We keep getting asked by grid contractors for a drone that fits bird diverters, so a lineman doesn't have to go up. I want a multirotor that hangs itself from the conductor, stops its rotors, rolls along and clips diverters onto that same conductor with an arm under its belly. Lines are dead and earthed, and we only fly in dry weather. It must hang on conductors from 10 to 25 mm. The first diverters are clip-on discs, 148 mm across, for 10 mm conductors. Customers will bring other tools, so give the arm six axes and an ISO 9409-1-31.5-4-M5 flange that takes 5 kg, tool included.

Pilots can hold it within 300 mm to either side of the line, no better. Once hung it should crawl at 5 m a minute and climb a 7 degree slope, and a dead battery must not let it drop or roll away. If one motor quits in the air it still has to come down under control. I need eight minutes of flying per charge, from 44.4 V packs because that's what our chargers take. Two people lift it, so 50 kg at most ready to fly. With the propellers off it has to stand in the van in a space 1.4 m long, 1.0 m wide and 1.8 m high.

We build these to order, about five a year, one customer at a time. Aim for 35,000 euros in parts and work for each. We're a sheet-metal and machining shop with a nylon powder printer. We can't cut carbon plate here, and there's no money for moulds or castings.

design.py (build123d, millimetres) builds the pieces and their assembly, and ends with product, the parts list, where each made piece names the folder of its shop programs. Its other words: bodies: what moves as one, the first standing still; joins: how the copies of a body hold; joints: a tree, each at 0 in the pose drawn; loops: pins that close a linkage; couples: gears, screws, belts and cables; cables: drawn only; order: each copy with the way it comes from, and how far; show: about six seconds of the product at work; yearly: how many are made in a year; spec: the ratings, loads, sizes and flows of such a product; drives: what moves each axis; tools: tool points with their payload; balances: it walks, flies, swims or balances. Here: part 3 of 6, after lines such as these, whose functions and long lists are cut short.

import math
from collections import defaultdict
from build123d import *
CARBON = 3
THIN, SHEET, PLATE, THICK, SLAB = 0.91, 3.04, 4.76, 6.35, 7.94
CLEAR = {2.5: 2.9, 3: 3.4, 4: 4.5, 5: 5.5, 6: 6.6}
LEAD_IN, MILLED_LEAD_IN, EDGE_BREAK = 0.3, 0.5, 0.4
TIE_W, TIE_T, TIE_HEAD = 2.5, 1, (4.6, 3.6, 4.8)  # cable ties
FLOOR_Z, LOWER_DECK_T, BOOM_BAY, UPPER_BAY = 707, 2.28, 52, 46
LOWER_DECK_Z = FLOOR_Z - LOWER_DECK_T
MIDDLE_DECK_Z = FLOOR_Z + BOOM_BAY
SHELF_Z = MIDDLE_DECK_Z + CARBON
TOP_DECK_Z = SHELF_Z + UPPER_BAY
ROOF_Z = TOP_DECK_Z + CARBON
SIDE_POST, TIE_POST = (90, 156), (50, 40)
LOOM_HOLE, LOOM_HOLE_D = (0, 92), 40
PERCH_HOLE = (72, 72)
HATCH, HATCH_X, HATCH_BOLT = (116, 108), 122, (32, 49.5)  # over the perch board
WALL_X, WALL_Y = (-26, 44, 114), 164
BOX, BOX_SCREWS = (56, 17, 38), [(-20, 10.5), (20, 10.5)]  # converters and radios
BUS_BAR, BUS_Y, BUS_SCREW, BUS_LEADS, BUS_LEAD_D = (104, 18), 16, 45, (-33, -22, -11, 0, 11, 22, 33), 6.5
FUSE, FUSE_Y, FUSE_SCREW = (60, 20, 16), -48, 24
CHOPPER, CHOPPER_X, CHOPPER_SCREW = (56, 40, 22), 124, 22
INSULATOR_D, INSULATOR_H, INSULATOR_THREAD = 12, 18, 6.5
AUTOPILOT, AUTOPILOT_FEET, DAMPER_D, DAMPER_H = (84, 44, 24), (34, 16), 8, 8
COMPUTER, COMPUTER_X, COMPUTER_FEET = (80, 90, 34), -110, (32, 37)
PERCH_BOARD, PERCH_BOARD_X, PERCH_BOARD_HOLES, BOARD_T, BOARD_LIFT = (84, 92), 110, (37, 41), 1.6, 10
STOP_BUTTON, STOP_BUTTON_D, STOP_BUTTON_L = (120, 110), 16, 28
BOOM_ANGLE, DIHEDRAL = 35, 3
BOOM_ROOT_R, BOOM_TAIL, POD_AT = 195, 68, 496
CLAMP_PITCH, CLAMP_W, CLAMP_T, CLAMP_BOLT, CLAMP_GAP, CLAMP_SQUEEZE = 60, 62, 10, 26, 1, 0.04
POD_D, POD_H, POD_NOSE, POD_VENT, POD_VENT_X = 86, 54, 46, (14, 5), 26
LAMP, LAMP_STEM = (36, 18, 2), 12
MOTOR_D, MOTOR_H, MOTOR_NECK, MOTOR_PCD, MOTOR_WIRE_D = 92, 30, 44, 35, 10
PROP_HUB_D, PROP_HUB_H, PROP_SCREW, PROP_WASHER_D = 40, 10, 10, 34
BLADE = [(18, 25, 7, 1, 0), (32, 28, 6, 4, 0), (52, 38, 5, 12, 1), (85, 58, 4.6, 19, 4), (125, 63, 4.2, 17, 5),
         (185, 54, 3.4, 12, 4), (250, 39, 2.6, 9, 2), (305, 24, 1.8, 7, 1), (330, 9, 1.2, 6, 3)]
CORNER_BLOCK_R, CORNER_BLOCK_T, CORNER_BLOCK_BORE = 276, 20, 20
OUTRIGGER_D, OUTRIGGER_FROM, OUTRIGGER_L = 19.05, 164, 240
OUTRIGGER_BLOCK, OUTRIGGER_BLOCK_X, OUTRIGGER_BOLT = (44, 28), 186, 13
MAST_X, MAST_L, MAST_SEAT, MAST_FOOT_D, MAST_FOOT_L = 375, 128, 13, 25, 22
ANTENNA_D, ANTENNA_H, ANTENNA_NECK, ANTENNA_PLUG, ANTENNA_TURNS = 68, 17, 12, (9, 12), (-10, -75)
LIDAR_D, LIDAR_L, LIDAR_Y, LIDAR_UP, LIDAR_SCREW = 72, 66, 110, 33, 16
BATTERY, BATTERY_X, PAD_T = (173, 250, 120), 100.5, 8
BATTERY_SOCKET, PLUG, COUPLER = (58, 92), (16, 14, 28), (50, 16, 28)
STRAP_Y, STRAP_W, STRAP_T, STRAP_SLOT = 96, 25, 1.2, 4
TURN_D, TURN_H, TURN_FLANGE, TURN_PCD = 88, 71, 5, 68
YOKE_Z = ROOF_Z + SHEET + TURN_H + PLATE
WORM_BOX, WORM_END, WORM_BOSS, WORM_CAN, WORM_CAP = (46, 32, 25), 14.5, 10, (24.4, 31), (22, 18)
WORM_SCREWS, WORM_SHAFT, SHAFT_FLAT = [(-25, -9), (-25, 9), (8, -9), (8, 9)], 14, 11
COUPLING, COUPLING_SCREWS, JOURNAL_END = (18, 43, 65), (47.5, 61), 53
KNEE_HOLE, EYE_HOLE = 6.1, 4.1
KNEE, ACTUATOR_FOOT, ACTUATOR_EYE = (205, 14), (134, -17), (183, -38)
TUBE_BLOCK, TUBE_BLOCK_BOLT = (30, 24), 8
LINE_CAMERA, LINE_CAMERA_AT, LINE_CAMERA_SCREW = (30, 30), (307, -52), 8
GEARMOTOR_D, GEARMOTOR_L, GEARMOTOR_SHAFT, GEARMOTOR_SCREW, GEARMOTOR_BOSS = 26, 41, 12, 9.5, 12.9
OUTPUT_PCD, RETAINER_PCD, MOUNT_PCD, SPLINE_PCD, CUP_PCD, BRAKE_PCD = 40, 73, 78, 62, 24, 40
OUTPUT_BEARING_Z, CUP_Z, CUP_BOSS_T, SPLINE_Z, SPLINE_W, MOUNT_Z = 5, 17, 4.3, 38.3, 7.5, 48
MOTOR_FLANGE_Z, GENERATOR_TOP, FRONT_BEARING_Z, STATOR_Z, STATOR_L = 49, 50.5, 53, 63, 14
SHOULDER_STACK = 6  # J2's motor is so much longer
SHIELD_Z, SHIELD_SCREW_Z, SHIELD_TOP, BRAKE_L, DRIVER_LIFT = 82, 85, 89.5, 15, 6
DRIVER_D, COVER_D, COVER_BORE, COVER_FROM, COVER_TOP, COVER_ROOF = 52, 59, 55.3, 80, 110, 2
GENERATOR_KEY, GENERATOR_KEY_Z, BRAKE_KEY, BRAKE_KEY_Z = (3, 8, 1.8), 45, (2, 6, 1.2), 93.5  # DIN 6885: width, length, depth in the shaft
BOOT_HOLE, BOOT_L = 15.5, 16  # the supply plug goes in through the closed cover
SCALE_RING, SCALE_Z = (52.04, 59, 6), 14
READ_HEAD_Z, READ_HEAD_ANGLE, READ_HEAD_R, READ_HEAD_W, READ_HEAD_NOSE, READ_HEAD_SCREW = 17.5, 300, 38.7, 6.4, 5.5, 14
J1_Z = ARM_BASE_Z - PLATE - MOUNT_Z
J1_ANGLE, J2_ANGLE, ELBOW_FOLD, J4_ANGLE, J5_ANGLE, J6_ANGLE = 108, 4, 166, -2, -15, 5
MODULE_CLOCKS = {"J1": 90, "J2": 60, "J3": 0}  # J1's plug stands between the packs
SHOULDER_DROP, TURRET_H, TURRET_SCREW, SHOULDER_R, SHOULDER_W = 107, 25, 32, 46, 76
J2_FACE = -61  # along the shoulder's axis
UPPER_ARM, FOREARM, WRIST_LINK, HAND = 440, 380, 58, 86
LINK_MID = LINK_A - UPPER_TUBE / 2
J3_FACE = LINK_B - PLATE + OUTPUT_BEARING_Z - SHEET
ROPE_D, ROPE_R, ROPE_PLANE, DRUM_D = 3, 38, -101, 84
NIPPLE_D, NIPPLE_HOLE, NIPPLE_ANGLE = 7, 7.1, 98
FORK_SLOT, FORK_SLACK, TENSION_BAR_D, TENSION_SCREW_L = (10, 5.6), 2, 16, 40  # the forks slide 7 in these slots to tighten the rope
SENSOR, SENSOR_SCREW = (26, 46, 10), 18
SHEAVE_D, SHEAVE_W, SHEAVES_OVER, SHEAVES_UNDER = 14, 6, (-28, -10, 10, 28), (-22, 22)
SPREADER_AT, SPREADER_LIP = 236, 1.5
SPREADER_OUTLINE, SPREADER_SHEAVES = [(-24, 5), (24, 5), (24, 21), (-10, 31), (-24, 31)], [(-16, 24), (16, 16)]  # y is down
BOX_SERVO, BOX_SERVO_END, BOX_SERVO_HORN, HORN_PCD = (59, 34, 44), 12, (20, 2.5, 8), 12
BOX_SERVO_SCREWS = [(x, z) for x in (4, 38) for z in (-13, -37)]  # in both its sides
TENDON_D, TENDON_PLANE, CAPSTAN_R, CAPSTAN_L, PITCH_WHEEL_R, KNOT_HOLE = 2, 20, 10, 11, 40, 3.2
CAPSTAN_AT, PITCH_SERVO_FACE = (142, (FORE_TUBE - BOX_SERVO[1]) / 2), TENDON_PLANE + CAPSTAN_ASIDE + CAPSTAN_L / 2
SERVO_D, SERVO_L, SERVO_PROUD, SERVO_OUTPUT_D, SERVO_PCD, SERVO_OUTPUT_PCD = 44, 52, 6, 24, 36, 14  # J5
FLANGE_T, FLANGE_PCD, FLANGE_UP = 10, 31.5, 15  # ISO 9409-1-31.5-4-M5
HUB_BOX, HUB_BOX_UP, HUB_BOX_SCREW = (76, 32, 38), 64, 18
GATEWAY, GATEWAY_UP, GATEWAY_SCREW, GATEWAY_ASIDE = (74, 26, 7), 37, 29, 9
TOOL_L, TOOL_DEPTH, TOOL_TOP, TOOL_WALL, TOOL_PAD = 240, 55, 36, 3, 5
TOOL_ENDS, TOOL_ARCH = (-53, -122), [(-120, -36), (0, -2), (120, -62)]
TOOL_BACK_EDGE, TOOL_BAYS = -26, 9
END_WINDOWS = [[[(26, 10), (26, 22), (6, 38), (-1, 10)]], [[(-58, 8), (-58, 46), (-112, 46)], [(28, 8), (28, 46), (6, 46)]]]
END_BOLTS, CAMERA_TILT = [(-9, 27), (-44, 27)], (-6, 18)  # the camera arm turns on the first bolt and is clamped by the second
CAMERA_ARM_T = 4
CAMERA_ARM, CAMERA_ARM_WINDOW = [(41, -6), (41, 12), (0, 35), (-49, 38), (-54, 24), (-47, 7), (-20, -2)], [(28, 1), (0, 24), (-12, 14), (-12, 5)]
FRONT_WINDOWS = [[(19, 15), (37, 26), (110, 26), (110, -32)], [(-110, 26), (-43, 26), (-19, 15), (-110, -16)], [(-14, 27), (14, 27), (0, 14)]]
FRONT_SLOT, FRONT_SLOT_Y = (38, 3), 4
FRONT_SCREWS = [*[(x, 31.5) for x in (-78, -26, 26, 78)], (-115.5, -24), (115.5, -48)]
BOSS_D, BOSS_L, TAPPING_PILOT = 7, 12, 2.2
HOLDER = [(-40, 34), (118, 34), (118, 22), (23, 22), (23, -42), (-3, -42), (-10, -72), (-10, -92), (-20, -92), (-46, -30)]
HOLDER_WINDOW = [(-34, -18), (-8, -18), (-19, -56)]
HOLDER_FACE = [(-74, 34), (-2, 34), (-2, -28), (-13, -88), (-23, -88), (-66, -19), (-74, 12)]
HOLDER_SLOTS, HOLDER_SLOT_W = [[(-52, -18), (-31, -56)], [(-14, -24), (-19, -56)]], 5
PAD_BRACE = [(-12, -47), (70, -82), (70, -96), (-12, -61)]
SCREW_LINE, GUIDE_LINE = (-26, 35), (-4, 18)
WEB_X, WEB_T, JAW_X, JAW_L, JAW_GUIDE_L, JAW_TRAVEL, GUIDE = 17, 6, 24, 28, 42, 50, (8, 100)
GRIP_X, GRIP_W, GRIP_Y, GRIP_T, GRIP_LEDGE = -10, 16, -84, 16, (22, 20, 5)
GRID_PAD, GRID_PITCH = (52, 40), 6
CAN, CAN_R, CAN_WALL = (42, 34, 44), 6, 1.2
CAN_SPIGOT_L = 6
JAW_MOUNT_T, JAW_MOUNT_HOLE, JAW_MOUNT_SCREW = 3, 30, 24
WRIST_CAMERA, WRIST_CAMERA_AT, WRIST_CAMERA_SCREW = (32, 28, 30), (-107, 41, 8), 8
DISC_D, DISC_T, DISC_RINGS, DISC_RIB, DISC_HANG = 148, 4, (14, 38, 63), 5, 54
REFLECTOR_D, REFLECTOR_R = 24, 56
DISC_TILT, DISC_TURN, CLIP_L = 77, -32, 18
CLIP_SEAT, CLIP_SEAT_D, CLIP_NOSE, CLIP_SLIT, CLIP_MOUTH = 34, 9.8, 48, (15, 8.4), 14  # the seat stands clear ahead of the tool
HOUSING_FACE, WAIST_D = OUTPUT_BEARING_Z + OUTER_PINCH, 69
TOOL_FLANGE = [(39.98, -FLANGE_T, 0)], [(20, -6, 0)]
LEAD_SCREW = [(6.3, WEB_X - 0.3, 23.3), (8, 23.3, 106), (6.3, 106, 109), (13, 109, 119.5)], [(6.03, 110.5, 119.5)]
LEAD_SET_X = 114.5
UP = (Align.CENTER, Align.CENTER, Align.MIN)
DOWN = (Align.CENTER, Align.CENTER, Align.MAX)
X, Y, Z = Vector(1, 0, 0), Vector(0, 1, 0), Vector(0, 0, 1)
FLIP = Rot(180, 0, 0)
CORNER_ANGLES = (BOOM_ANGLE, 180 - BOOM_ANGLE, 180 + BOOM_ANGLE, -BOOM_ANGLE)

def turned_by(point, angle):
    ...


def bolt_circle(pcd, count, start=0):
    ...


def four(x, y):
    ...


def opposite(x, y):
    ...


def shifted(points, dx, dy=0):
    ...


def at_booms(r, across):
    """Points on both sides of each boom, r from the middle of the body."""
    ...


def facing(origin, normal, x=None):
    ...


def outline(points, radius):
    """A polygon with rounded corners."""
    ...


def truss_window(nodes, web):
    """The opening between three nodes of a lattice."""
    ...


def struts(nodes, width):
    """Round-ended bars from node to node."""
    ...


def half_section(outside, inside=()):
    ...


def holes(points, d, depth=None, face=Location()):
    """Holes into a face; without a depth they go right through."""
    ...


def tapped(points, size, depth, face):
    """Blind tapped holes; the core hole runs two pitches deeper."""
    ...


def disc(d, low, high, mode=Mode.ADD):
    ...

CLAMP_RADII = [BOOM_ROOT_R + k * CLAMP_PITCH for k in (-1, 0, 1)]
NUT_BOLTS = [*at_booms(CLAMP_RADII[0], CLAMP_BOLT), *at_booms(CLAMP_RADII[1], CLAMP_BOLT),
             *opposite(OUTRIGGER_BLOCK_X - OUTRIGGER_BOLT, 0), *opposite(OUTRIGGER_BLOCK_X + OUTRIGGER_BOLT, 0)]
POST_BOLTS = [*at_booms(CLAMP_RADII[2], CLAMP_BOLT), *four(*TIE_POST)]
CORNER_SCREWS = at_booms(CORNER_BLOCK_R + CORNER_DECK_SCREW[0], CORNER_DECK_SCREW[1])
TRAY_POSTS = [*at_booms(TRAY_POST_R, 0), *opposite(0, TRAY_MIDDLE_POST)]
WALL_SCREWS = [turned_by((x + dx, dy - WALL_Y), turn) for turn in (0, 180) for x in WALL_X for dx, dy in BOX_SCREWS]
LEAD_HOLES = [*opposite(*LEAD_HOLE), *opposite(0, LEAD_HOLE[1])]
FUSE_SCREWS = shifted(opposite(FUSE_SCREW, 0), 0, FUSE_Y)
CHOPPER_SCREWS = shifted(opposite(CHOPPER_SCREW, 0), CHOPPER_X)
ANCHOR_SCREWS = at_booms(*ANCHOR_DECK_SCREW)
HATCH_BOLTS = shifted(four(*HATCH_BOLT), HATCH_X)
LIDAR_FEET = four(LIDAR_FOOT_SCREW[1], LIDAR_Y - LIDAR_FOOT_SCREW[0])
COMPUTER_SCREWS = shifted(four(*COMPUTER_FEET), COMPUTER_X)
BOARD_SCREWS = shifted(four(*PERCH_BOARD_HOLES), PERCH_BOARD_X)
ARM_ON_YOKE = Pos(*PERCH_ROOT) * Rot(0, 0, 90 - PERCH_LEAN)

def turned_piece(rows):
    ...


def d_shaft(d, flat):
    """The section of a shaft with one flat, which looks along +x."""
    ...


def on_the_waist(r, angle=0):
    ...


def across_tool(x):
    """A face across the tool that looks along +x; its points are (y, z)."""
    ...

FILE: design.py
def make_tool_frame():
    half, deck, seam = TOOL_L / 2, TOOL_TOP - TOOL_WALL, TOOL_DEPTH - TOOL_WALL
    nodes = [(6 - half + k * (TOOL_L - 12) / (TOOL_BAYS + 1), seam - 2 if k % 2 else 4) for k in range(TOOL_BAYS + 2)]
    mount_screws = shifted(opposite(JAW_MOUNT_SCREW, 0), *SCREW_LINE)
    with BuildPart() as frame:
        with BuildSketch(Plane.XZ.offset(-TOOL_TOP)):  # lattice top
            Rectangle(TOOL_L, seam, align=(Align.CENTER, Align.MIN))
            for k in range(TOOL_BAYS):
                add(truss_window(nodes[k:k + 3], 7), mode=Mode.SUBTRACT)
        extrude(amount=TOOL_WALL)
        with BuildSketch():  # back
            add(outline([(-half, TOOL_TOP), (-half, TOOL_BACK_EDGE), (half, TOOL_BACK_EDGE), (half, TOOL_TOP)], 0))
            with Locations((-68, 4), (68, 4)):
                RectangleRounded(64, 40, 8, mode=Mode.SUBTRACT)
        extrude(amount=TOOL_WALL)
        with Locations((0, FLANGE_UP)):  # pad and pilot for the flange
            Cylinder(TOOL_FLANGE[0][0][0] / 2, TOOL_PAD, align=UP)
            Cylinder(19.7 / 2, 2, align=DOWN)
        for x, bottom, windows in zip((-half, half - TOOL_WALL), TOOL_ENDS, END_WINDOWS):  # ends
            with BuildSketch(Plane.YZ.offset(x)):
                add(outline([(TOOL_TOP, 0), (TOOL_TOP, seam), (bottom, seam), (bottom, 20), (bottom + 20, 0)], 0))
                for window in windows:
                    add(outline(window, 3), mode=Mode.SUBTRACT)
            extrude(amount=TOOL_WALL)
        with BuildSketch(Plane.XY.offset(seam)):  # gridded pad, and its brace to the holder
            add(outline(PAD_BRACE, 0))
            with Locations((half - GRID_PAD[0] / 2, TOOL_ENDS[1] + GRID_PAD[1] / 2)):
                Rectangle(*GRID_PAD)
                with GridLocations(GRID_PITCH, GRID_PITCH, 7, 6):
                    Rectangle(GRID_PITCH / 2, GRID_PITCH / 2, mode=Mode.SUBTRACT)
        extrude(amount=TOOL_WALL)
        with BuildSketch(Plane.XY.offset(SCREW_LINE[1])):  # fixed holder, and a spine to the guide's far end
            add(outline(HOLDER, 0))
            add(outline(HOLDER_WINDOW, 2), mode=Mode.SUBTRACT)
        extrude(amount=GRIP_T / 2, both=True)
        with Locations((GRIP_X + GRIP_W / 2, GRIP_Y, SCREW_LINE[1] - GRIP_T / 2)):  # backs the clip as it is pushed on
            Box(*GRIP_LEDGE, align=(Align.MAX, Align.CENTER, Align.MAX))
        with BuildSketch(Plane.XY.offset(SCREW_LINE[1] + GRIP_T / 2)):  # the holder's V face
            add(outline(HOLDER_FACE, 2))
            for slot in HOLDER_SLOTS:
                add(struts(slot, HOLDER_SLOT_W), mode=Mode.SUBTRACT)
        extrude(amount=TOOL_WALL)
        with Locations((PAD_BRACE[0][0], (PAD_BRACE[0][1] + PAD_BRACE[-1][1]) / 2 - 1, seam)):
            Box(5, 10, seam - SCREW_LINE[1] - GRIP_T / 2, align=(Align.MIN, Align.CENTER, Align.MAX))
        with Locations((WEB_X, deck, 0)):  # web for the screw and the guide
            Box(WEB_T, deck - SCREW_LINE[0] + 16, seam, align=(Align.MIN, Align.MAX, Align.MIN))
        with Locations((WEB_X, *SCREW_LINE)):  # room for the thrust washer
            Box(7, 13, GRIP_T, align=(Align.MAX, Align.CENTER, Align.CENTER), mode=Mode.SUBTRACT)
        for face, screws in ((Pos(0, 0, seam), FRONT_SCREWS), (across_tool(half), mount_screws)):
            with Locations(*[face * Pos(*p) for p in screws]):
                Cylinder(BOSS_D / 2, BOSS_L, align=DOWN)
            holes(screws, TAPPING_PILOT, BOSS_L, face)
        holes([SCREW_LINE], 8, WEB_X - HOLDER[-1][0], across_tool(WEB_X))
        holes([SCREW_LINE], LEAD_SCREW[0][0][0] + 0.25, WEB_T, across_tool(WEB_X + WEB_T))
        holes([GUIDE_LINE], GUIDE[0] + 0.1, GUIDE[1], across_tool(half))
        holes([SCREW_LINE], JAW_MOUNT_HOLE, TOOL_WALL, across_tool(half))
        holes([*END_BOLTS, SCREW_LINE], CLEAR[4], TOOL_WALL, across_tool(TOOL_WALL - half))  # the last for a driver to the thrust screw
        holes(bolt_circle(FLANGE_PCD, 4, 45), CLEAR[5], face=Pos(0, FLANGE_UP))
        holes(bolt_circle(FLANGE_PCD, 4, 45), 9.5, seam - TOOL_PAD, Pos(0, FLANGE_UP, seam))
        holes([(0, FLANGE_PCD / 2)], 5.2, TOOL_PAD, Pos(0, FLANGE_UP, TOOL_PAD))
    return frame.part


def make_tool_front():
    with BuildPart() as front:
        with BuildSketch():
            with BuildLine():
                ThreePointArc(*TOOL_ARCH)
                Polyline(TOOL_ARCH[2], (TOOL_L / 2, TOOL_TOP), (-TOOL_L / 2, TOOL_TOP), TOOL_ARCH[0])
            make_face()
            for window in FRONT_WINDOWS:
                add(outline(window, 2), mode=Mode.SUBTRACT)
            with Locations((0, FRONT_SLOT_Y)):
                SlotOverall(*FRONT_SLOT, mode=Mode.SUBTRACT)
        extrude(amount=TOOL_WALL)
        holes(FRONT_SCREWS, CLEAR[3])
    return front.part


def can_section(inset):
    with BuildSketch() as sketch:
        RectangleRounded(CAN[0] - 2 * inset, CAN[1] - 2 * inset, CAN_R - inset)
    return sketch.sketch


def make_jaw_motor_mount():
    """The motor is screwed to it on the bench; z = 0 lies on the tool's end wall."""
    with BuildPart() as mount:
        with BuildSketch():
            RectangleRounded(*CAN[:2], CAN_R)
            SlotCenterToCenter(2 * JAW_MOUNT_SCREW, BOSS_D + 2)
        extrude(amount=JAW_MOUNT_T)
        with Locations(FLIP):
            add(make_ring(JAW_MOUNT_HOLE - 5, JAW_MOUNT_HOLE - 0.3, TOOL_WALL))
        chamfer(mount.edges().group_by(Axis.Z)[0].sort_by(SortBy.RADIUS)[-1], MILLED_LEAD_IN)
        with BuildSketch(Plane.XY.offset(JAW_MOUNT_T)):  # spigot for the shield can
            add(can_section(CAN_WALL + 0.1))
            add(can_section(2 * CAN_WALL + 0.4), mode=Mode.SUBTRACT)
        extrude(amount=CAN_SPIGOT_L)
        holes([(0, 0)], GEARMOTOR_BOSS + 0.4)
        holes(opposite(GEARMOTOR_SCREW, 0), CLEAR[2.5])
        holes(opposite(JAW_MOUNT_SCREW, 0), CLEAR[3])
    return mount.part


def make_tool_jaw():
    """Rides on the guide and holds an M8 nut in a slot; its bar presses the diverter's clip on the holder."""
    with BuildPart() as jaw:
        with BuildSketch(Plane.YZ.offset(JAW_X)):
            add(outline([(4, 10), (4, 26), (-16, 47), (-38, 47), (-52, SCREW_LINE[1] + GRIP_T / 2), (GRIP_Y, SCREW_LINE[1] + GRIP_T / 2),
                         (GRIP_Y, SCREW_LINE[1] - GRIP_T / 2), (-52, SCREW_LINE[1] - GRIP_T / 2), (-14, 10)], 0))
        extrude(amount=JAW_L)
        with BuildSketch(Plane.XY.offset(SCREW_LINE[1])):
            add(outline([(GRIP_X + GRIP_W, GRIP_Y - 10), (JAW_X + 41, GRIP_Y - 10), (JAW_X + 41, GRIP_Y + 12), (JAW_X, GRIP_Y + 30), (GRIP_X + GRIP_W, GRIP_Y + 10)], 0))
        extrude(amount=GRIP_T / 2, both=True)
        with Locations(facing((JAW_X, *GUIDE_LINE), X)):
            Cylinder(GUIDE[0] / 2 + 4, JAW_GUIDE_L, align=UP)
        holes([GUIDE_LINE], GUIDE[0] + 0.25, face=across_tool(0))
        holes([SCREW_LINE], 8.6, face=across_tool(0))
        with Locations((JAW_X + JAW_L / 2, SCREW_LINE[0], SCREW_LINE[1] - 7.7)):
            Box(7, 13.2, 30, align=UP, mode=Mode.SUBTRACT)
    return jaw.part

def make_lead_screw():
    with BuildPart() as screw:
        revolve(half_section(*LEAD_SCREW), Axis.Z)
        holes([(0, 0)], 3, 7, facing((7, 0, LEAD_SET_X), X))
        tapped([(0, 0)], 4, 9, Pos(0, 0, LEAD_SCREW[0][0][1]) * FLIP)
    return screw.part


def make_shield_can():
    """A copper-coated box over the jaw motor."""
    with BuildPart() as can:
        extrude(can_section(0), CAN[2])
        chamfer(can.edges().group_by(Axis.Z)[-1], 0.6)
        extrude(can_section(CAN_WALL), CAN[2] - CAN_WALL, mode=Mode.SUBTRACT)
        holes([(0, 0)], 6)
    return can.part


CAMERA_SEAT = facing(WRIST_CAMERA_AT, Y, X)


def make_camera_arm():
    """Lies on the tool's end wall and holds the camera over the corner; its curved slot sets the camera's aim."""
    pivot, clamp = END_BOLTS
    with BuildPart() as arm:
        with BuildSketch(Plane.YZ.offset(-TOOL_L / 2)):
            add(outline(CAMERA_ARM, 2))
            add(outline(CAMERA_ARM_WINDOW, 2), mode=Mode.SUBTRACT)
            with BuildLine(mode=Mode.PRIVATE) as middle:
                CenterArc(pivot, math.dist(pivot, clamp), 180 + CAMERA_TILT[0], CAMERA_TILT[1] - CAMERA_TILT[0])
            SlotArc(middle.edge(), CLEAR[4], mode=Mode.SUBTRACT)
        extrude(amount=-CAMERA_ARM_T)
        with BuildSketch(Plane(CAMERA_SEAT)):
            RectangleRounded(*WRIST_CAMERA[:2], 3)
        extrude(amount=-TOOL_WALL)
        holes([pivot], CLEAR[4], face=across_tool(0))
        holes(opposite(WRIST_CAMERA_SCREW, 0), CLEAR[3], TOOL_WALL, CAMERA_SEAT)
    return arm.part


DISC_SEAT = Pos(GRIP_W / 2, -CLIP_L, 0) * Rot(0, DISC_TURN, 0) * Rot(-DISC_TILT, 0, 0)


def make_diverter_clip():
    """The jaw grips its stem; its nose snaps over a conductor that runs along x ahead of the tool. The disc hangs on its slanted foot."""
    root, throat = CLIP_SLIT
    with BuildPart() as clip:
        with BuildSketch(Plane.YZ):
            with Locations((-CLIP_L / 2, 0)):
                RectangleRounded(CLIP_L + 20, GRIP_T, 2)
            Rectangle(GRIP_T, CLIP_NOSE, align=(Align.CENTER, Align.MIN))
            with Locations((0, CLIP_NOSE)):
                SlotOverall(2 * (CLIP_NOSE - root), throat, rotation=90, mode=Mode.SUBTRACT)
            with Locations((0, CLIP_SEAT)):
                Circle(CLIP_SEAT_D / 2, mode=Mode.SUBTRACT)
            add(outline([(-CLIP_MOUTH / 2, CLIP_NOSE), (0, CLIP_SEAT - CLIP_SEAT_D / 2), (CLIP_MOUTH / 2, CLIP_NOSE)], 0), mode=Mode.SUBTRACT)  # lead-in
        extrude(amount=GRIP_W)
        split(bisect_by=Plane(DISC_SEAT), keep=Keep.TOP)
    return clip.part


def curved_spoke(inner, outer, sweep_angle):
    with BuildSketch() as sketch:
        with BuildLine(mode=Mode.PRIVATE) as middle:
            SagittaArc((inner, 0), turned_by((outer, 0), sweep_angle), -3)
        SlotArc(middle.edge(), DISC_RIB - 0.5)
    return sketch.sketch


def make_diverter_disc():
    hub, middle, rim = DISC_RINGS
    inner_spoke, outer_spoke = curved_spoke(hub - 3, middle, 20), curved_spoke(middle, rim + 3, 10)
    with BuildPart() as wheel:
        with BuildSketch():
            Circle(DISC_D / 2)
            Circle(rim, mode=Mode.SUBTRACT)
            Circle(middle + DISC_RIB / 2)
            Circle(middle - DISC_RIB / 2, mode=Mode.SUBTRACT)
            Circle(hub)
            with PolarLocations(0, 8):
                add(inner_spoke)
            with PolarLocations(0, 12):
                add(outer_spoke)
            with Locations((0, REFLECTOR_R)):
                Circle(REFLECTOR_D / 2 + 2)
        extrude(amount=-DISC_T)
        with Locations(*bolt_circle(2 * REFLECTOR_R, 3, 30)):
            Cylinder(REFLECTOR_D / 2 + 2, DISC_T, align=DOWN)
            add(make_ring(REFLECTOR_D, REFLECTOR_D + 4, 1))  # rims round the reflectors
    return wheel.part


# ---------------------------------------------------------------- standard parts

CAP_HEAD = {2.5: (4.5, 2), 3: (5.5, 2.5), 4: (7, 3), 5: (8.5, 4), 6: (10, 5)}  # ISO 4762: head, key
BUTTON_HEAD = {3: (5.7, 1.65, 2), 4: (7.6, 2.2, 2.5), 5: (9.5, 2.75, 3)}  # ISO 7380: head, height, key
LOCK_NUT = {3: (5.5, 2.4, 4), 4: (7, 3.2, 5), 5: (8, 4.7, 6.2), 6: (10, 5.2, 7)}  # ISO 10511: flats, hexagon, height


def hexagon(flats, z=0):
    with BuildSketch(Plane.XY.offset(z)) as sketch:
        RegularPolygon(flats / 2, 6, major_radius=False)
    return sketch.sketch


def make_cap_screw(d, length):
    head, key = CAP_HEAD[d]
    with BuildPart() as screw:
        disc(head, 0, d)
        disc(d, -length, 0)
        extrude(hexagon(key, d), -0.55 * d, mode=Mode.SUBTRACT)
    return screw.part


def make_button_screw(d, length):
    head, height, key = BUTTON_HEAD[d]
    with BuildPart() as screw:
        revolve(Plane.XZ * outline([(0, 0), (head / 2, 0), (0.47 * head, 0.4 * height), (0.25 * head, height), (0, height)], 0), Axis.Z)
        disc(d, -length, 0)
        extrude(hexagon(key, height), -0.7 * height, mode=Mode.SUBTRACT)
    return screw.part


def make_countersunk_screw(d, length):
    with BuildPart() as screw:
        Cone(d / 2, 1.12 * d, 0.62 * d, align=DOWN)
        disc(d, -length, 0)
        extrude(hexagon(d - 1), -1.3, mode=Mode.SUBTRACT)
    return screw.part


def make_set_screw(d, length):
    with BuildPart() as screw:
        disc(d, -length, 0)
        chamfer(screw.edges().sort_by(Axis.Z)[0], 0.12 * d)
        extrude(hexagon(d / 2), -0.4 * length, mode=Mode.SUBTRACT)
    return screw.part


def make_tension_screw():
    with BuildPart() as screw:
        extrude(hexagon(8), 3.5)
        disc(5, -TENSION_SCREW_L, 0)
    return screw.part


def make_tapping_screw():
    with BuildPart() as screw:
        revolve(Plane.XZ * outline([(0, -13), (0.3, -13), (1.45, -10.7), (1.45, 0), (2.75, 0), (2.75, 1.4), (1.8, 2.4), (0, 2.4)], 0), Axis.Z)
        extrude(hexagon(2, 2.4), -1.4, mode=Mode.SUBTRACT)
    return screw.part


def make_lock_nut(d):
    flats, body, height = LOCK_NUT[d]
    with BuildPart() as nut:
        extrude(hexagon(flats), body)
        disc(0.94 * flats, body, height)
        Hole(d / 2)
    return nut.part


def make_nut(d, flats, height):
    with BuildPart() as nut:
        extrude(hexagon(flats), height)
        Hole(d / 2)
    return nut.part


def make_ring(bore, outer, length):
    """Washers, spacers, bearing rings, dowels and magnets."""
    with BuildPart() as ring:
        Cylinder(outer / 2, length, align=UP)
        if bore:
            Hole(bore / 2)
    return ring.part


def make_inner_ring(bore, outer, width):
    with BuildPart() as ring:
        add(make_ring(bore, bore + 0.32 * (outer - bore), width))
        chamfer(ring.edges().filter_by(GeomType.CIRCLE).group_by(SortBy.RADIUS)[0], 0.2)
    return ring.part


def make_outer_ring(bore, outer, width):
    """With its balls and seals, which stay undrawn."""
    with BuildPart() as ring:
        add(make_ring(bore + 0.32 * (outer - bore) + 0.1, outer, width))
        chamfer(ring.edges().filter_by(GeomType.CIRCLE).group_by(SortBy.RADIUS)[-1], 0.3)
        for low in (0, width - 0.3):
            disc(outer - 0.3 * (outer - bore), low, low + 0.3, Mode.SUBTRACT)
    return ring.part


def make_flanged_bush(bore, outer, flange, length):
    with BuildPart() as bush:
        disc(flange, 0, 1)
        disc(outer, 1 - length, 0)
        Hole(bore / 2)
    return bush.part


def make_grommet(hole, bore, flange, panel):
    """The panel lies on z = 0."""
    with BuildPart() as grommet:
        for low in (-2, panel):
            disc(flange, low, low + 2)
        fillet(grommet.edges().filter_by(GeomType.CIRCLE), 0.8)
        disc(hole, 0, panel)
        holes([(0, 0)], bore)
    return grommet.part


def make_cable_tie(tube, lead, corner):
    """Drawn round a tube along x, whose corners have this radius, and the lead that lies on its +y side."""
    with BuildPart() as tie:
        for grow, mode in ((TIE_T, Mode.ADD), (0.05, Mode.SUBTRACT)):
            with BuildSketch(Plane.YZ):
                with Locations(*set(four(tube / 2 - corner, tube / 2 - corner))):
                    Circle(corner + grow)
                with Locations(((tube + lead) / 2, 0)):
                    Circle(lead / 2 + grow)
                make_hull()
            extrude(amount=TIE_W / 2, both=True, mode=mode)
        with Locations((0, tube / 2 + lead + TIE_T / 2, 0)):
            Box(*TIE_HEAD, align=(Align.CENTER, Align.MIN, Align.CENTER))
    return tie.part


def make_key(width, length, _):
    with BuildPart() as key:
        with BuildSketch():
            SlotOverall(length, width)
        extrude(amount=width)
    return key.part


def make_sheave():
    with BuildPart() as sheave:
        add(make_ring(3.05, SHEAVE_D, SHEAVE_W))
        with Locations((0, 0, SHEAVE_W / 2)):
            Torus(SHEAVE_D / 2 + 0.1, ROPE_D / 2 + 0.1, mode=Mode.SUBTRACT)
    return sheave.part


def make_rope_nipple():
    with BuildPart() as nipple:
        Sphere(NIPPLE_D / 2)
        Hole(ROPE_D / 2 + 0.15)
    return nipple.part


def make_elbow_rope():  # an open rope whose ends meet in two half nipples on the drive drum, drawn as one loop
    with BuildPart() as rope:
        with Locations(*[facing((0, side * ROPE_R, 0), X, Y * side) for side in (-1, 1)]):
            Cylinder(ROPE_D / 2, UPPER_ARM, align=UP)
        for x, side in ((0, 1), (UPPER_ARM, -1)):
            with BuildSketch(Plane((x, side * ROPE_R, 0), x_dir=Y * side, z_dir=X)):
                Circle(ROPE_D / 2)
            revolve(axis=Axis((x, 0, 0), Z), revolution_arc=180)
    return rope.part


def common_tangent(first, second):
    """The ends of a cord's straight run between two wheels, each (centre, radius); a wheel on the cord's right has a negative radius."""
    (a, ra), (b, rb) = first, second
    heading = math.degrees(math.atan2(b[1] - a[1], b[0] - a[0]) - math.asin((rb - ra) / math.dist(a, b)))
    return [Vector(centre) + Vector(turned_by((0, -r), heading)) for centre, r in (first, second)]


def make_wrist_tendon():  # it takes three turns round the capstan and ends in two knots, drawn as one loop
    lower, upper = shifted(SPREADER_SHEAVES, SPREADER_AT)
    on_a_sheave = (SHEAVE_D - ROPE_D + TENDON_D) / 2 + 0.02
    wheels = [(CAPSTAN_AT, CAPSTAN_R), (upper, -on_a_sheave), ((FOREARM, 0), PITCH_WHEEL_R), (lower, on_a_sheave)]
    runs = [common_tangent(wheels[k - 1], wheels[k]) for k in range(len(wheels))]
    with BuildPart() as tendon:
        for (start, end), (centre, r), (leaves, _) in zip(runs, wheels, runs[1:] + runs[:1]):
            with BuildSketch(Plane(start, x_dir=Z, z_dir=end - start)):
                Circle(TENDON_D / 2)
            extrude(amount=(end - start).length)
            with BuildSketch(Plane(end, x_dir=Z, z_dir=end - start)):
                Circle(TENDON_D / 2)
            turn = Z * math.copysign(1, r)
            revolve(axis=Axis(centre, turn), revolution_arc=(end - Vector(centre)).get_signed_angle(leaves - Vector(centre), turn) % 360)
    return tendon.part


# ---------------------------------------------------------------- bought units

def make_motor_stator():
    with BuildPart() as stator:
        revolve(half_section([(MOTOR_NECK, 0, 4), (MOTOR_D, 4, 10), (80, 10, 22)], [(15, 6, 22)]), Axis.Z)
        holes(bolt_circle(MOTOR_PCD, 4, 45), 4, 8, FLIP)
    return stator.part


def make_motor_magnet_ring():
    return turned_piece(([(MOTOR_D, 10.6, 23)], [(81, 10.6, 23)]))


def make_motor_bell():
    with BuildPart() as bell:
        revolve(half_section([(14.94, 6, 23), (MOTOR_D, 23, 28), (PROP_HUB_D, 28, MOTOR_H), (9.9, MOTOR_H, MOTOR_H + 4)]), Axis.Z)
        with BuildSketch(Plane.XY.offset(23)):
            with PolarLocations(32, 8):
                RectangleRounded(14, 14, 4)
        extrude(amount=5, mode=Mode.SUBTRACT)
        holes(opposite(PROP_SCREW, 0), 4, 7, Pos(0, 0, MOTOR_H))
    return bell.part


def make_left_propeller():
    with BuildPart() as blade:
        for radius, chord, thickness, twist, back in BLADE:
            with BuildSketch(Plane(facing((radius, back, PROP_HUB_H / 2 - 1), X, Y) * Rot(0, 0, -twist))):
                with BuildLine():
                    ThreePointArc((-chord / 2, 0), (0, -0.3 * thickness), (chord / 2, 0))
                    ThreePointArc((chord / 2, 0), (0, 0.7 * thickness), (-chord / 2, 0))
                make_face()
        loft()
    with BuildPart() as propeller:
        with BuildSketch():
            RectangleRounded(2 * BLADE[0][0], PROP_HUB_D, 6)
        extrude(amount=PROP_HUB_H)
        holes(opposite(PROP_SCREW, 0), 4.2)
        holes([(0, 0)], 10)
        with PolarLocations(0, 2):
            add(blade.part)
    return propeller.part


def make_right_propeller():
    return mirror(make_left_propeller(), Plane.XZ)


def make_cased_unit(size, feet, screw=3):
    """An electronic unit with tapped holes in its base."""
    with BuildPart() as unit:
        with BuildSketch():
            RectangleRounded(*size[:2], 3)
        extrude(amount=size[2])
        holes(feet, screw, 8, FLIP)
    return unit.part


def make_status_lamp():
    """A curved lens on the pod's wall, about the pod's axis."""
    with BuildPart() as lamp:
        with BuildSketch(Plane.YZ):
            SlotOverall(*LAMP[:2])
        extrude(amount=POD_D)
        Cylinder(POD_D / 2 + LAMP[2], POD_H, mode=Mode.INTERSECT)
        Hole(POD_D / 2)
        with Locations(facing((POD_D / 2 + 1, 0, 0), X, Y)):
            Cylinder(LAMP_STEM / 2 - 0.05, 7, align=DOWN)
            with GridLocations(10, 0, 3, 1):
                Cylinder(3.5, LAMP[2], align=UP)
    return lamp.part


def make_insulator():
    """Two blind inserts with a wall between them."""
    with BuildPart() as insulator:
        disc(INSULATOR_D, 0, INSULATOR_H)
        for face in (FLIP, Pos(0, 0, INSULATOR_H)):
            holes([(0, 0)], 4, INSULATOR_THREAD, face)
    return insulator.part


def make_damper():
    with BuildPart() as damper:
        disc(DAMPER_D, 0, DAMPER_H)
        disc(3, DAMPER_H, DAMPER_H + 6)
        holes([(0, 0)], 3, 4, FLIP)
    return damper.part


def make_stop_button():
    return turned_piece(([(STOP_BUTTON_D, -STOP_BUTTON_L, 0), (20, 0, 5), (13, 5, 13), (30, 13, 27)], []))


def make_panel_nut():
    with BuildPart() as nut:
        extrude(hexagon(19), 3)
        Hole(STOP_BUTTON_D / 2)
    return nut.part


def make_antenna():
    with BuildPart() as antenna:
        disc(ANTENNA_D, ANTENNA_NECK, ANTENNA_NECK + ANTENNA_H)
        fillet(antenna.edges().filter_by(GeomType.CIRCLE), 7)
        Cone(6, 12, ANTENNA_NECK, align=UP)
        disc(4, -8, 0)
        with Locations(facing((0, 0, ANTENNA_NECK + ANTENNA_H / 2), X)):
            Cylinder(ANTENNA_PLUG[0] / 2, ANTENNA_D / 2 + ANTENNA_PLUG[1], align=UP)
    return antenna.part


def make_lidar():
    with BuildPart() as lidar:
        disc(LIDAR_D - 2, 26, LIDAR_L - 3)
        fillet(lidar.edges().sort_by(Axis.Z)[-1], 10)
        disc(LIDAR_D / 2, LIDAR_L - 3, LIDAR_L)
        disc(LIDAR_D - 8, 23, 26)
        with BuildSketch():
            RectangleRounded(LIDAR_D, LIDAR_D - 1, 26)
        extrude(amount=23)
        holes(four(LIDAR_SCREW, LIDAR_SCREW), 3, 8, FLIP)
    return lidar.part


def make_battery():
    width, length, height = BATTERY
    with BuildPart() as battery:
        Box(*BATTERY, align=UP)
        fillet(battery.edges().filter_by(Axis.Y), 6)
        with BuildSketch(Plane.XY.offset(50)):  # handle
            with Locations((0, -length / 2)):
                RectangleRounded(130, 56, 14)
                RectangleRounded(106, 36, 6, mode=Mode.SUBTRACT)
        extrude(amount=22)
        with Locations((0, -length / 2 - 28, 61)):
            with GridLocations(14, 0, 7, 1):
                Box(5, 5, 22, mode=Mode.SUBTRACT)
        with Locations((-30, -length / 2, 96)):  # charge lamps
            with GridLocations(9, 0, 4, 1):
                Box(3, 2, 8, mode=Mode.SUBTRACT)
        with Locations((BATTERY_SOCKET[0], -length / 2, BATTERY_SOCKET[1])):
            Box(PLUG[0], 12, PLUG[2], mode=Mode.SUBTRACT)
    return battery.part


def make_battery_plug():
    with BuildPart() as plug:
        Box(*PLUG)
    return plug.part


def make_coupler(size):
    with BuildPart() as coupler:
        Box(*size)
        chamfer(coupler.edges().filter_by(Axis.X).group_by(Axis.Z)[-1], 3)
    return coupler.part


def make_battery_strap():
    width, height = BATTERY[0], SHEET + PAD_T + BATTERY[2]
    with BuildPart() as strap:
        for grow, mode in ((STRAP_T, Mode.ADD), (0, Mode.SUBTRACT)):
            with BuildSketch(Plane.XZ) as loop:
                with Locations((0, height / 2)):
                    Rectangle(width + 2 * grow, height + 2 * grow)
                fillet(loop.vertices().group_by(Axis.Y)[-1], 6 + grow)
            extrude(amount=STRAP_W / 2, both=True, mode=mode)
        with Locations((0, 0, height + STRAP_T)):
            Box(30, STRAP_W + 6, 5, align=UP)  # buckle
    return strap.part


def make_turn_case():
    with BuildPart() as case:
        revolve(half_section([(TURN_D, 0, TURN_H - TURN_FLANGE - 1)], [(60, TURN_H - 24, TURN_H - TURN_FLANGE - 1)]), Axis.Z)
        holes(bolt_circle(TURN_PCD, 4), 5, 10, FLIP)
    return case.part


def make_turn_output():
    with BuildPart() as output:
        revolve(half_section([(59.94, TURN_H - 24, TURN_H - TURN_FLANGE), (TURN_D, TURN_H - TURN_FLANGE, TURN_H), (30, TURN_H, TURN_H + 3)]), Axis.Z)
        holes(bolt_circle(TURN_PCD, 4, 45), 5)
    return output.part


def make_worm_gearbox():
    length, width, height = WORM_BOX
    with BuildPart() as gearbox:
        with BuildSketch():
            with Locations((WORM_END - length / 2, 0)):
                RectangleRounded(length, width, 3)
        extrude(amount=-height)
        disc(WORM_BOSS, -height - 0.8, 0.8)
        with Locations(facing((WORM_END - length, 0, -height / 2), -X)):
            Cylinder(WORM_CAN[0] / 2, WORM_CAN[1], align=UP)
        holes(WORM_SCREWS, 3, 5)
        holes([(0, 0)], 6.04, 13, Pos(0, 0, 1))
        disc(12.5, -9.1, -4.9, Mode.SUBTRACT)
    return gearbox.part


def make_worm_encoder():
    with BuildPart() as cap:
        with Locations(facing((WORM_END - WORM_BOX[0] - WORM_CAN[1], 0, -WORM_BOX[2] / 2), -X)):
            Cylinder(WORM_CAP[0] / 2, WORM_CAP[1], align=UP)
        fillet(cap.edges().sort_by(Axis.X)[0], 3)
    return cap.part


def make_wheel_coupling():
    d, low, high = COUPLING
    with BuildPart() as coupling:
        revolve(half_section([COUPLING], [(10.02, low, JOURNAL_END + 1), (6.03, JOURNAL_END + 1, high)]), Axis.Z)
        for z in COUPLING_SCREWS:
            holes([(0, 0)], 3, d / 2, facing((d / 2, 0, z), X))
    return coupling.part


def make_motor_shaft(length):
    """The flatted 6 mm output of a small gear motor, with its last wheel."""
    with BuildPart() as shaft:
        disc(6, -12, length - SHAFT_FLAT)
        disc(12, -9, -5)
        extrude(d_shaft(6, 5.5), length)
    return shaft.part


def make_gear_motor(length):
    with BuildPart() as motor:
        revolve(half_section([(GEARMOTOR_D, -length, 0), (GEARMOTOR_BOSS, 0, 1.5)], [(6.04, -12, 1.5)]), Axis.Z)
        disc(12.5, -9.1, -4.9, Mode.SUBTRACT)
        holes(opposite(GEARMOTOR_SCREW, 0), 2.5, 6)
    return motor.part


def make_actuator_body():
    """Its rear eye is the origin; it pushes along x."""
    with BuildPart() as body:
        with BuildSketch():
            Circle(6)
            add(outline([(0, -5), (8, -5), (8, -9), (50, -9), (50, 24), (12, 24), (12, 5), (0, 5)], 1.5))
        extrude(amount=9.9, both=True)
        holes([(0, 0)], EYE_HOLE)
    return body.part


def make_actuator_barrel():
    with BuildPart() as barrel:
        with BuildSketch(Plane.YZ.offset(50)):
            RectangleRounded(14, 14, 3)
            Circle(4.55, mode=Mode.SUBTRACT)
        extrude(amount=105)
    return barrel.part


def make_actuator_rod():
    """Its eye is the origin."""
    with BuildPart() as rod:
        Cylinder(5.5, 13.8)
        with Locations(Rot(0, -90, 0)):
            Cylinder(4.5, 113, align=UP)
        holes([(0, 0)], EYE_HOLE)
    return rod.part


def make_line_camera():
    with BuildPart() as camera:
        with BuildSketch():
            RectangleRounded(*LINE_CAMERA, 6)
        extrude(amount=TUBE_BLOCK[1] / 2, both=True)
        with Locations(facing((LINE_CAMERA[0] / 2, -4, 0), X)):
            Cylinder(7, 7, align=UP)
        holes(opposite(LINE_CAMERA_SCREW, 0), 3)
    return camera.part


def make_wrist_camera():
    """It stands on z = 0 and looks along -y."""
    with BuildPart() as camera:
        add(make_cased_unit(WRIST_CAMERA, opposite(WRIST_CAMERA_SCREW, 0)))
        with Locations(facing((0, -WRIST_CAMERA[1] / 2, WRIST_CAMERA[2] / 2), -Y)):
            add(make_ring(8, 12, 3))
    return camera.part


def make_circular_spline():
    with BuildPart() as spline:
        revolve(half_section([(69.98, 0, SPLINE_W)], [(50.9, 0, SPLINE_W)]), Axis.Z)
        holes(bolt_circle(SPLINE_PCD, 12, 15), 3.5)
    return spline.part


def make_flexspline():
    top = SPLINE_Z + SPLINE_W - CUP_Z
    with BuildPart() as cup:
        revolve(Plane.XZ * outline([(8, 0), (16, 0), (16, 0.3), (22.8, 0.3), (24.9, 2.4), (24.9, top - 8), (25.2, top - SPLINE_W), (25.2, top), (24.3, top),
                                    (24.3, 2.7), (22.5, 0.9), (16, 0.9), (16, CUP_BOSS_T), (8, CUP_BOSS_T)], 0), Axis.Z)
        holes(bolt_circle(CUP_PCD, 8), CLEAR[5])
    return cup.part


def keyed_bore(d, key):
    holes([(0, 0)], d)
    Box(key[0], d / 2 + key[0] - key[2] + 0.2, 60, align=(Align.CENTER, Align.MIN, Align.CENTER), mode=Mode.SUBTRACT)


def make_wave_generator():
    with BuildPart() as generator:
        disc(48.3, 0, SPLINE_W - 0.3)
        with Locations((0, 0, SPLINE_W / 2)):
            add(make_ring(38.8, 44.5, SPLINE_W), mode=Mode.SUBTRACT)
            with PolarLocations(20.8, 23):
                Cylinder(1.8, 1.8, align=UP)  # balls in their cage
        disc(20.9, 0, GENERATOR_TOP - SPLINE_Z)
        keyed_bore(9, GENERATOR_KEY)
        holes([(0, 0)], 9.6, 0.3, Pos(0, 0, GENERATOR_TOP - SPLINE_Z))
    return generator.part


def make_joint_stator(length):
    with BuildPart() as stator:
        add(make_ring(35, 50, length))
        with BuildSketch(Plane.XY.offset(-4)):  # 18 coils
            with PolarLocations(21, 18, 10):
                RectangleRounded(4.4, 6, 1.5)
        extrude(amount=length + 8)
    return stator.part


def make_joint_rotor(length):
    with BuildPart() as rotor:
        revolve(half_section([(33.8, -2, length + 2)], [(26, -2, length + 2)]), Axis.Z)
        with PolarLocations(16.9, 20):  # 20 magnets
            Box(4, 0.5, 3 * length, mode=Mode.SUBTRACT)
    return rotor.part


def make_read_head():
    """Lies in the gear housing's waist; its nose ends 0.5 from the scale ring."""
    with BuildPart() as head:
        with BuildSketch(Plane.XZ.rotated((0, 0, READ_HEAD_ANGLE - 1.5 * READ_HEAD_SCREW))):
            with Locations((WAIST_D / 2, READ_HEAD_Z)):
                Rectangle(READ_HEAD_R - WAIST_D / 2, READ_HEAD_W, align=(Align.MIN, Align.CENTER))
        revolve(axis=Axis.Z, revolution_arc=3 * READ_HEAD_SCREW)
        with Locations(on_the_waist(SCALE_RING[1] / 2 + 0.5)):
            Cylinder(READ_HEAD_NOSE / 2 - 0.05, 6, align=UP)
        for side in (-1, 1):
            holes([(0, 0)], CLEAR[2.5], 5, on_the_waist(READ_HEAD_R, side * READ_HEAD_SCREW))
    return head.part


def make_plug_boot():
    """Moulded over a joint's supply plug; it seals the hole in the cover, whose outside is z = 0."""
    with BuildPart() as boot:
        disc(BOOT_HOLE + 0.4, -COVER_ROOF, 0)
        Cone(BOOT_HOLE / 2 + 0.2, 4, BOOT_L, align=UP)
        holes([(0, 0)], 6)
    return boot.part


def make_brake_body():
    with BuildPart() as body:
        disc(45, 4.05, 6.6)
        disc(46, 6.6, BRAKE_L)
        with Locations(*bolt_circle(BRAKE_PCD, 3, 90)):
            Cylinder(2.4, 6, align=UP)
        holes([(0, 0)], 11.5)
        holes(bolt_circle(BRAKE_PCD, 3, 90), 3.2)
    return body.part


def make_brake_disc():
    with BuildPart() as rotor:
        disc(33, 0, 4)
        disc(10.5, 0, 8)
        keyed_bore(6, BRAKE_KEY)
    return rotor.part


def make_hub_socket():
    with BuildPart() as socket:
        with Locations((HUB_BOX_SCREW + 8, 0, HUB_BOX[2])):
            Cylinder(8, 16, align=UP)
            Cylinder(5, 22, align=UP)
    return socket.part


def make_servo_gateway():
    """A finned case; it stands upright on the shoulder plate's edge."""
    with BuildPart() as gateway:
        with BuildSketch(Plane(Pos(0, GATEWAY_ASIDE))):
            RectangleRounded(*GATEWAY[:2], 4)
        extrude(amount=GATEWAY[2])
        with BuildSketch(Plane(Pos(0, GATEWAY_ASIDE, GATEWAY[2]))):
            with GridLocations(0, 6, 1, 3):
                SlotOverall(2 * GATEWAY_SCREW - 10, 3)
        extrude(amount=-2, mode=Mode.SUBTRACT)
        holes(opposite(GATEWAY_SCREW, 0), CLEAR[3])
    return gateway.part


def make_elbow_sensor():
    with BuildPart() as sensor:
        with BuildSketch():
            RectangleRounded(*SENSOR[:2], 5)
        extrude(amount=SENSOR[2])
        holes([(0, 0)], 10, 2, FLIP)
        holes(opposite(0, SENSOR_SCREW), CLEAR[3])
    return sensor.part


def make_servo_case():
    """The output face is z = 0."""
    with BuildPart() as case:
        revolve(half_section([(SERVO_D, -SERVO_PROUD - SERVO_L, -SERVO_PROUD)], [(SERVO_OUTPUT_D + 0.06, -SERVO_PROUD - 12, -SERVO_PROUD)]), Axis.Z)
        holes(bolt_circle(SERVO_PCD, 4), 3, 8, Pos(0, 0, -SERVO_PROUD - SERVO_L) * FLIP)
    return case.part


def make_servo_output():
    with BuildPart() as output:
        disc(SERVO_OUTPUT_D, -SERVO_PROUD - 12, 0)
        holes(bolt_circle(SERVO_OUTPUT_PCD, 4, 45), 3, 8)
    return output.part


def make_box_servo_case():
    """The horn's face is z = 0."""
    (length, width, depth), (horn, proud, sunk) = BOX_SERVO, BOX_SERVO_HORN
    with BuildPart() as case:
        with BuildSketch(Plane.XY.offset(-depth)):
            with Locations((length / 2 - BOX_SERVO_END, 0)):
                RectangleRounded(length, width, 3)
        extrude(amount=depth - proud)
        holes([(0, 0)], horn + 0.06, sunk)
        for side in (-1, 1):
            for x, z in BOX_SERVO_SCREWS:
                holes([(0, 0)], 3, 8, facing((x, side * width / 2, z), Y * side))
    return case.part


def make_box_servo_horn():
    with BuildPart() as horn:
        disc(BOX_SERVO_HORN[0], -BOX_SERVO_HORN[2], 0)
        holes(bolt_circle(HORN_PCD, 4, 45), 2.5, 6.5)
    return horn.part


# ---------------------------------------------------------------- places, bodies and order of assembly

PLACES, BODIES = defaultdict(list), defaultdict(list, frame=[])
JOINS, JOINTS, COUPLES, LOOPS, DRIVES, ORDER = [], [], [], [], [], []
HERE = Location()


def point(frame, *xyz):
    return [round(v, 3) for v in (frame * Pos(*xyz)).position]


def way(frame, vector):
    return [round(v, 6) for v in (frame * Pos(vector)).position - frame.position]


class Bench:
    """A sub-assembly: its frame in the product, the body that it belongs to, and the steps that build it."""

    def __init__(self, name, frame, body):
        self.name, self.frame, self.body, self.steps = name, frame, body, []

    def place(self, piece, where=HERE, body=None):
        PLACES[piece].append(self.frame * where)
        copy = f"{piece}-{len(PLACES[piece])}"
        BODIES[body or self.body].append(copy)
        return copy

    def step(self, copies, side, travel=60):
        """side is the way that the copies come from, or a list of moves from their place outward."""
        route = {"path": [way(self.frame, move) for move in side]} if isinstance(side, list) else {"from": way(self.frame, side), "travel": travel}
        self.steps.append({"put": copies} | (route if self.steps else {}))
        return copies

    def put(self, piece, where=HERE, side=None, travel=60, body=None):
        """One copy; it comes along its own z unless a side is given."""
        return self.step([self.place(piece, where, body)], Vector(way(where, Z)) if side is None else side, travel)[0]

    def put_all(self, piece, face, points, travel=30, body=None):
        return self.step([self.place(piece, face * Pos(*p), body) for p in points], Vector(way(face, Z)), travel)

    def unit(self, parts, where, side, travel=60):
        """A bought unit: (piece, body) for each of its parts."""
        return self.step([self.place(piece, where, body) for piece, body in parts], side, travel)

    def bearing(self, name, where, side, inner, outer, travel=30):
        return self.unit([(f"{name} inner ring", inner), (f"{name} outer ring", outer)], where, side, travel)

    def screws(self, head, d, length, face, points=((0, 0),), body=None):
        return self.put_all(f"{head} screw M{d}x{length}", face, points, length + 2, body)

    def bolts(self, d, length, face, points, grip, nut_way=None):
        self.screws("Cap", d, length, face, points)
        nuts = [self.place(f"Lock nut M{d}", face * Pos(*p, -grip) * FLIP) for p in points]
        self.step(nuts, nut_way or Vector(way(face, -Z)), length - grip + 1)

    def panel(self, piece, z, grommet, points):
        """A level plate with grommets snapped into its cable holes."""
        plate = self.put(piece, over(z))
        JOINS.extend([copy, plate, "snap"] for copy in self.put_all(grommet, over(z), points))
        return plate

    def tie(self, piece, where, tube):
        copy = self.place(piece, where)
        self.steps.append({"put": [copy], "in_place": "tied"})
        JOINS.append([copy, tube, "tie"])

    def fit(self, other, side, travel=80):
        ORDER.append({"group": other.name, "steps": other.steps})
        self.step(["@" + other.name], side, travel)


def hinge(name, on, moves, frame, limits=None, **more):
    JOINTS.append({"name": name, "type": "hinge", "on": on, "moves": moves, "at": point(frame), "axis": way(frame, Z), **more} | ({"range": limits} if limits else {}))


def slide(name, on, moves, frame, limits):
    JOINTS.append({"name": name, "type": "slide", "on": on, "moves": moves, "at": point(frame), "axis": way(frame, X), "range": limits})


def drive(joint, by, rated, peak, speed, brake=False):
    DRIVES.append({"joint": joint, "by": by, "rated": rated, "peak": peak, "speed": speed, "brake": brake})


def over(z):
    return Pos(0, 0, z)


def under(z):
    """A face that looks down; seen(points) keeps a pattern in its place on it."""
    return Pos(0, 0, z) * FLIP


def seen(points):
    return [(x, -y) for x, y in points]


CORNERS = [Rot(0, 0, angle) for angle in CORNER_ANGLES]
ENDS = [HERE, Rot(0, 0, 180)]
BOOM_Z = FLOOR_Z + BOOM_BAY / 2
BOOMS = [corner * Pos(BOOM_ROOT_R, 0, BOOM_Z) * Rot(0, -DIHEDRAL, 0) for corner in CORNERS]
PODS = [boom * Pos(POD_AT, 0, 0) for boom in BOOMS]
ANTENNAS = [Pos(x, 0, BOOM_Z + MAST_SEAT + MAST_L) * Rot(0, 0, turn) for x, turn in zip((MAST_X, -MAST_X), ANTENNA_TURNS)]
UPRIGHT = Rot(90, 0, 0)  # y up, z toward -y
HOOKS = [end * over(YOKE_Z) * UPRIGHT for end in ENDS]
LATTICES = [hook * ARM_ON_YOKE for hook in HOOKS]
PERCH_TUBES = [lattice * Pos(*KNEE) for lattice in LATTICES]
ACTUATOR_SLANT = math.degrees(math.atan2(KNEE[1] + ACTUATOR_EYE[1] - ACTUATOR_FOOT[1], KNEE[0] + ACTUATOR_EYE[0] - ACTUATOR_FOOT[0]))
SHOULDER = Rot(0, 0, J1_ANGLE) * over(J1_Z - SHOULDER_DROP) * UPRIGHT
UPPER = SHOULDER * Rot(0, 0, J2_ANGLE)
ELBOW = UPPER * Pos(UPPER_ARM, 0, LINK_MID) * Rot(0, 0, -ELBOW_FOLD)
PITCH_SERVO = ELBOW * Pos(*CAPSTAN_AT, PITCH_SERVO_FACE) * FLIP
WRIST = ELBOW * Pos(FOREARM, 0, 0) * FLIP * Rot(0, 0, J4_ANGLE)
CRADLE = WRIST * Pos(WRIST_LINK, 0) * Rot(0, J5_ANGLE, 0)
FLANGE = CRADLE * Pos(HAND, 0, 0) * Rot(0, 90, 0) * Rot(0, 0, J6_ANGLE)
TOOL = FLANGE * Pos(0, -FLANGE_UP)
COUPLERS = [Pos(-55, -178, 592) * Rot(0, 20, 0), Pos(175, -178, 604) * Rot(0, 35, 0)]
MODULES = {name: frame * Rot(0, 0, MODULE_CLOCKS[name]) for name, frame in (("J1", over(J1_Z)), ("J2", SHOULDER * over(J2_FACE)), ("J3", UPPER * under(J3_FACE)))}
MODULE_KINDS = {  # gear housing, shaft, the motor's pieces, length of the brake, added length of the motor
    "J1": ("Base gear housing", "Rotor shaft", ("Motor housing", "Joint stator", "Joint rotor"), 0, 0),
    "J2": ("Shoulder gear housing", "Shoulder shaft", ("Shoulder motor housing", "Shoulder stator", "Shoulder rotor"), BRAKE_L, SHOULDER_STACK),
    "J3": ("Gear housing", "Brake shaft", ("Motor housing", "Joint stator", "Joint rotor"), BRAKE_L, 0),
}
CHARGE_PLUG = Pos(-228, 84, 552) * Rot(-30, 0, 0)

def build_body(craft):
    craft.panel("Lower deck", LOWER_DECK_Z, "Lower deck grommet", LEAD_HOLES)
    craft.put("Fuse holder", Pos(0, FUSE_Y, FLOOR_Z))
    craft.put("Brake chopper", Pos(CHOPPER_X, 0, FLOOR_Z))
    craft.screws("Button", 3, 8, under(LOWER_DECK_Z), seen(FUSE_SCREWS + CHOPPER_SCREWS))
    craft.step([craft.place("Leg anchor", corner * over(FLOOR_Z)) for corner in CORNERS], Z)
    craft.screws("Button", 5, 10, under(LOWER_DECK_Z), ANCHOR_SCREWS)
    craft.put_all("Tray post", under(LOWER_DECK_Z), seen(TRAY_POSTS))
    craft.screws("Button", 5, 12, over(FLOOR_Z), TRAY_POSTS)
    craft.put_all("Insulator", over(FLOOR_Z), four(BUS_SCREW, BUS_Y))
    craft.screws("Button", 4, 8, under(LOWER_DECK_Z), four(BUS_SCREW, BUS_Y))
    craft.put_all("Bus bar", over(FLOOR_Z + INSULATOR_H), opposite(0, BUS_Y))
    craft.screws("Button", 4, 8, over(FLOOR_Z + INSULATOR_H + SHEET), four(BUS_SCREW, BUS_Y))
    for end, units in zip(ENDS, (("Converter 24 V", "Converter 12 V", "Converter 5 V"), ("Stop contactor", "Video transmitter", "Pilot receiver"))):
        for x, unit in zip(WALL_X, units):
            wall = end * Pos(x, -WALL_Y, FLOOR_Z)
            craft.put("Side wall", wall)
            craft.put(unit, wall * Pos(0, BOX_SCREWS[0][1], THIN))
    craft.screws("Button", 3, 10, under(LOWER_DECK_Z), seen(WALL_SCREWS))
    craft.screws("Cap", 4, 65, under(LOWER_DECK_Z), NUT_BOLTS + POST_BOLTS)  # held up by the jig, they locate clamps, blocks and sleeves
    halves = ("Low boom clamp", "Middle boom clamp", "Tall boom clamp")
    for corner, boom in zip(CORNERS, BOOMS):
        craft.step([craft.place(half, corner * Pos(r, 0, FLOOR_Z)) for half, r in zip(halves, CLAMP_RADII)], Z, 70)
        craft.put("Boom", boom * Pos(-BOOM_TAIL, 0, 0), Z)
        craft.step([craft.place(half, corner * Pos(r, 0, MIDDLE_DECK_Z) * Rot(0, 180, 0)) for half, r in zip(halves[::-1], CLAMP_RADII)], Z)
    for k, end in enumerate(ENDS):
        outrigger = Bench(f"outrigger {k + 1}", end * over(BOOM_Z), "frame")
        outrigger.put("Outrigger block", Pos(OUTRIGGER_BLOCK_X, 0))
        outrigger.put("Outrigger", Pos(OUTRIGGER_FROM, 0), X)
        craft.fit(outrigger, Z)
    craft.put_all("Tie sleeve", over(FLOOR_Z), four(*TIE_POST), 70)

    shelf = Bench("middle deck", HERE, "frame")
    shelf.panel("Middle deck", MIDDLE_DECK_Z, "Loom grommet", opposite(*LOOM_HOLE))
    for corner in CORNERS:
        shelf.put("Corner block", corner * Pos(CORNER_BLOCK_R, 0, SHELF_Z + UPPER_BAY / 2))
    shelf.put_all("Deck post", over(SHELF_Z), four(*SIDE_POST))
    shelf.screws("Button", 4, 10, under(MIDDLE_DECK_Z), [*CORNER_SCREWS, *four(*SIDE_POST)])
    pilot = Bench("autopilot", over(SHELF_Z), "frame")
    pilot.put("Autopilot", over(DAMPER_H))
    pilot.step([pilot.place("Damper", Pos(*p)) for p in four(*AUTOPILOT_FEET)], -Z)
    shelf.fit(pilot, Z)
    shelf.put("Companion computer", Pos(COMPUTER_X, 0, SHELF_Z))
    shelf.screws("Button", 3, 10, under(MIDDLE_DECK_Z), COMPUTER_SCREWS)
    shelf.put_all("Threaded spacer M3x10", over(SHELF_Z), BOARD_SCREWS)
    shelf.screws("Button", 3, 6, under(MIDDLE_DECK_Z), [*four(*AUTOPILOT_FEET), *BOARD_SCREWS])
    shelf.put("Perch board", Pos(PERCH_BOARD_X, 0, SHELF_Z + BOARD_LIFT))
    shelf.screws("Button", 3, 6, over(SHELF_Z + BOARD_LIFT + BOARD_T), BOARD_SCREWS)
    craft.fit(shelf, Z)
    craft.put_all("Lock nut M4", over(SHELF_Z), NUT_BOLTS, 10)
    craft.put_all("Deck post", over(SHELF_Z), POST_BOLTS)

    roof = Bench("top deck", HERE, "frame")
    roof.panel("Top deck", TOP_DECK_Z, "Grommet", four(*PERCH_HOLE))
    roof.put("Perch foot plate", over(ROOF_Z))
    roof.put("Hatch", Pos(HATCH_X, 0, ROOF_Z))
    roof.bolts(3, 10, over(ROOF_Z + THIN), HATCH_BOLTS, THIN + CARBON)
    for k, end in enumerate(ENDS):
        lidar = Bench(f"lidar {k + 1}", end * facing((0, -LIDAR_Y, ROOF_Z), X, Y), "frame")
        lidar.put("Lidar bracket")
        lidar.put("Lidar", facing((0, LIDAR_UP, 0), -X, Z))
        lidar.screws("Button", 3, 10, facing((SHEET, LIDAR_UP, 0), X, Z), four(LIDAR_SCREW, LIDAR_SCREW))
        roof.fit(lidar, Z)
    roof.bolts(4, 14, over(ROOF_Z + SHEET), LIDAR_FEET, SHEET + CARBON)
    motor = roof.unit([("Turn actuator case", "frame"), ("Turn actuator output", "yoke")], over(ROOF_Z + SHEET), Z, 90)
    roof.screws("Button", 5, 14, under(TOP_DECK_Z), bolt_circle(TURN_PCD, 4))
    hinge("perch turn", "frame", "yoke", over(YOKE_Z), [-95, 95])
    drive("perch turn", motor, 25, 50, 60, True)
    roof.put("Stop button", Pos(*STOP_BUTTON, ROOF_Z))
    roof.put("Panel nut", Pos(*STOP_BUTTON) * under(TOP_DECK_Z))
    craft.fit(roof, Z)
    craft.screws("Button", 4, 10, over(ROOF_Z), [*at_booms(CLAMP_RADII[2], CLAMP_BOLT), *four(*SIDE_POST), *CORNER_SCREWS])
    craft.screws("Button", 4, 14, over(ROOF_Z + SHEET), four(*TIE_POST))
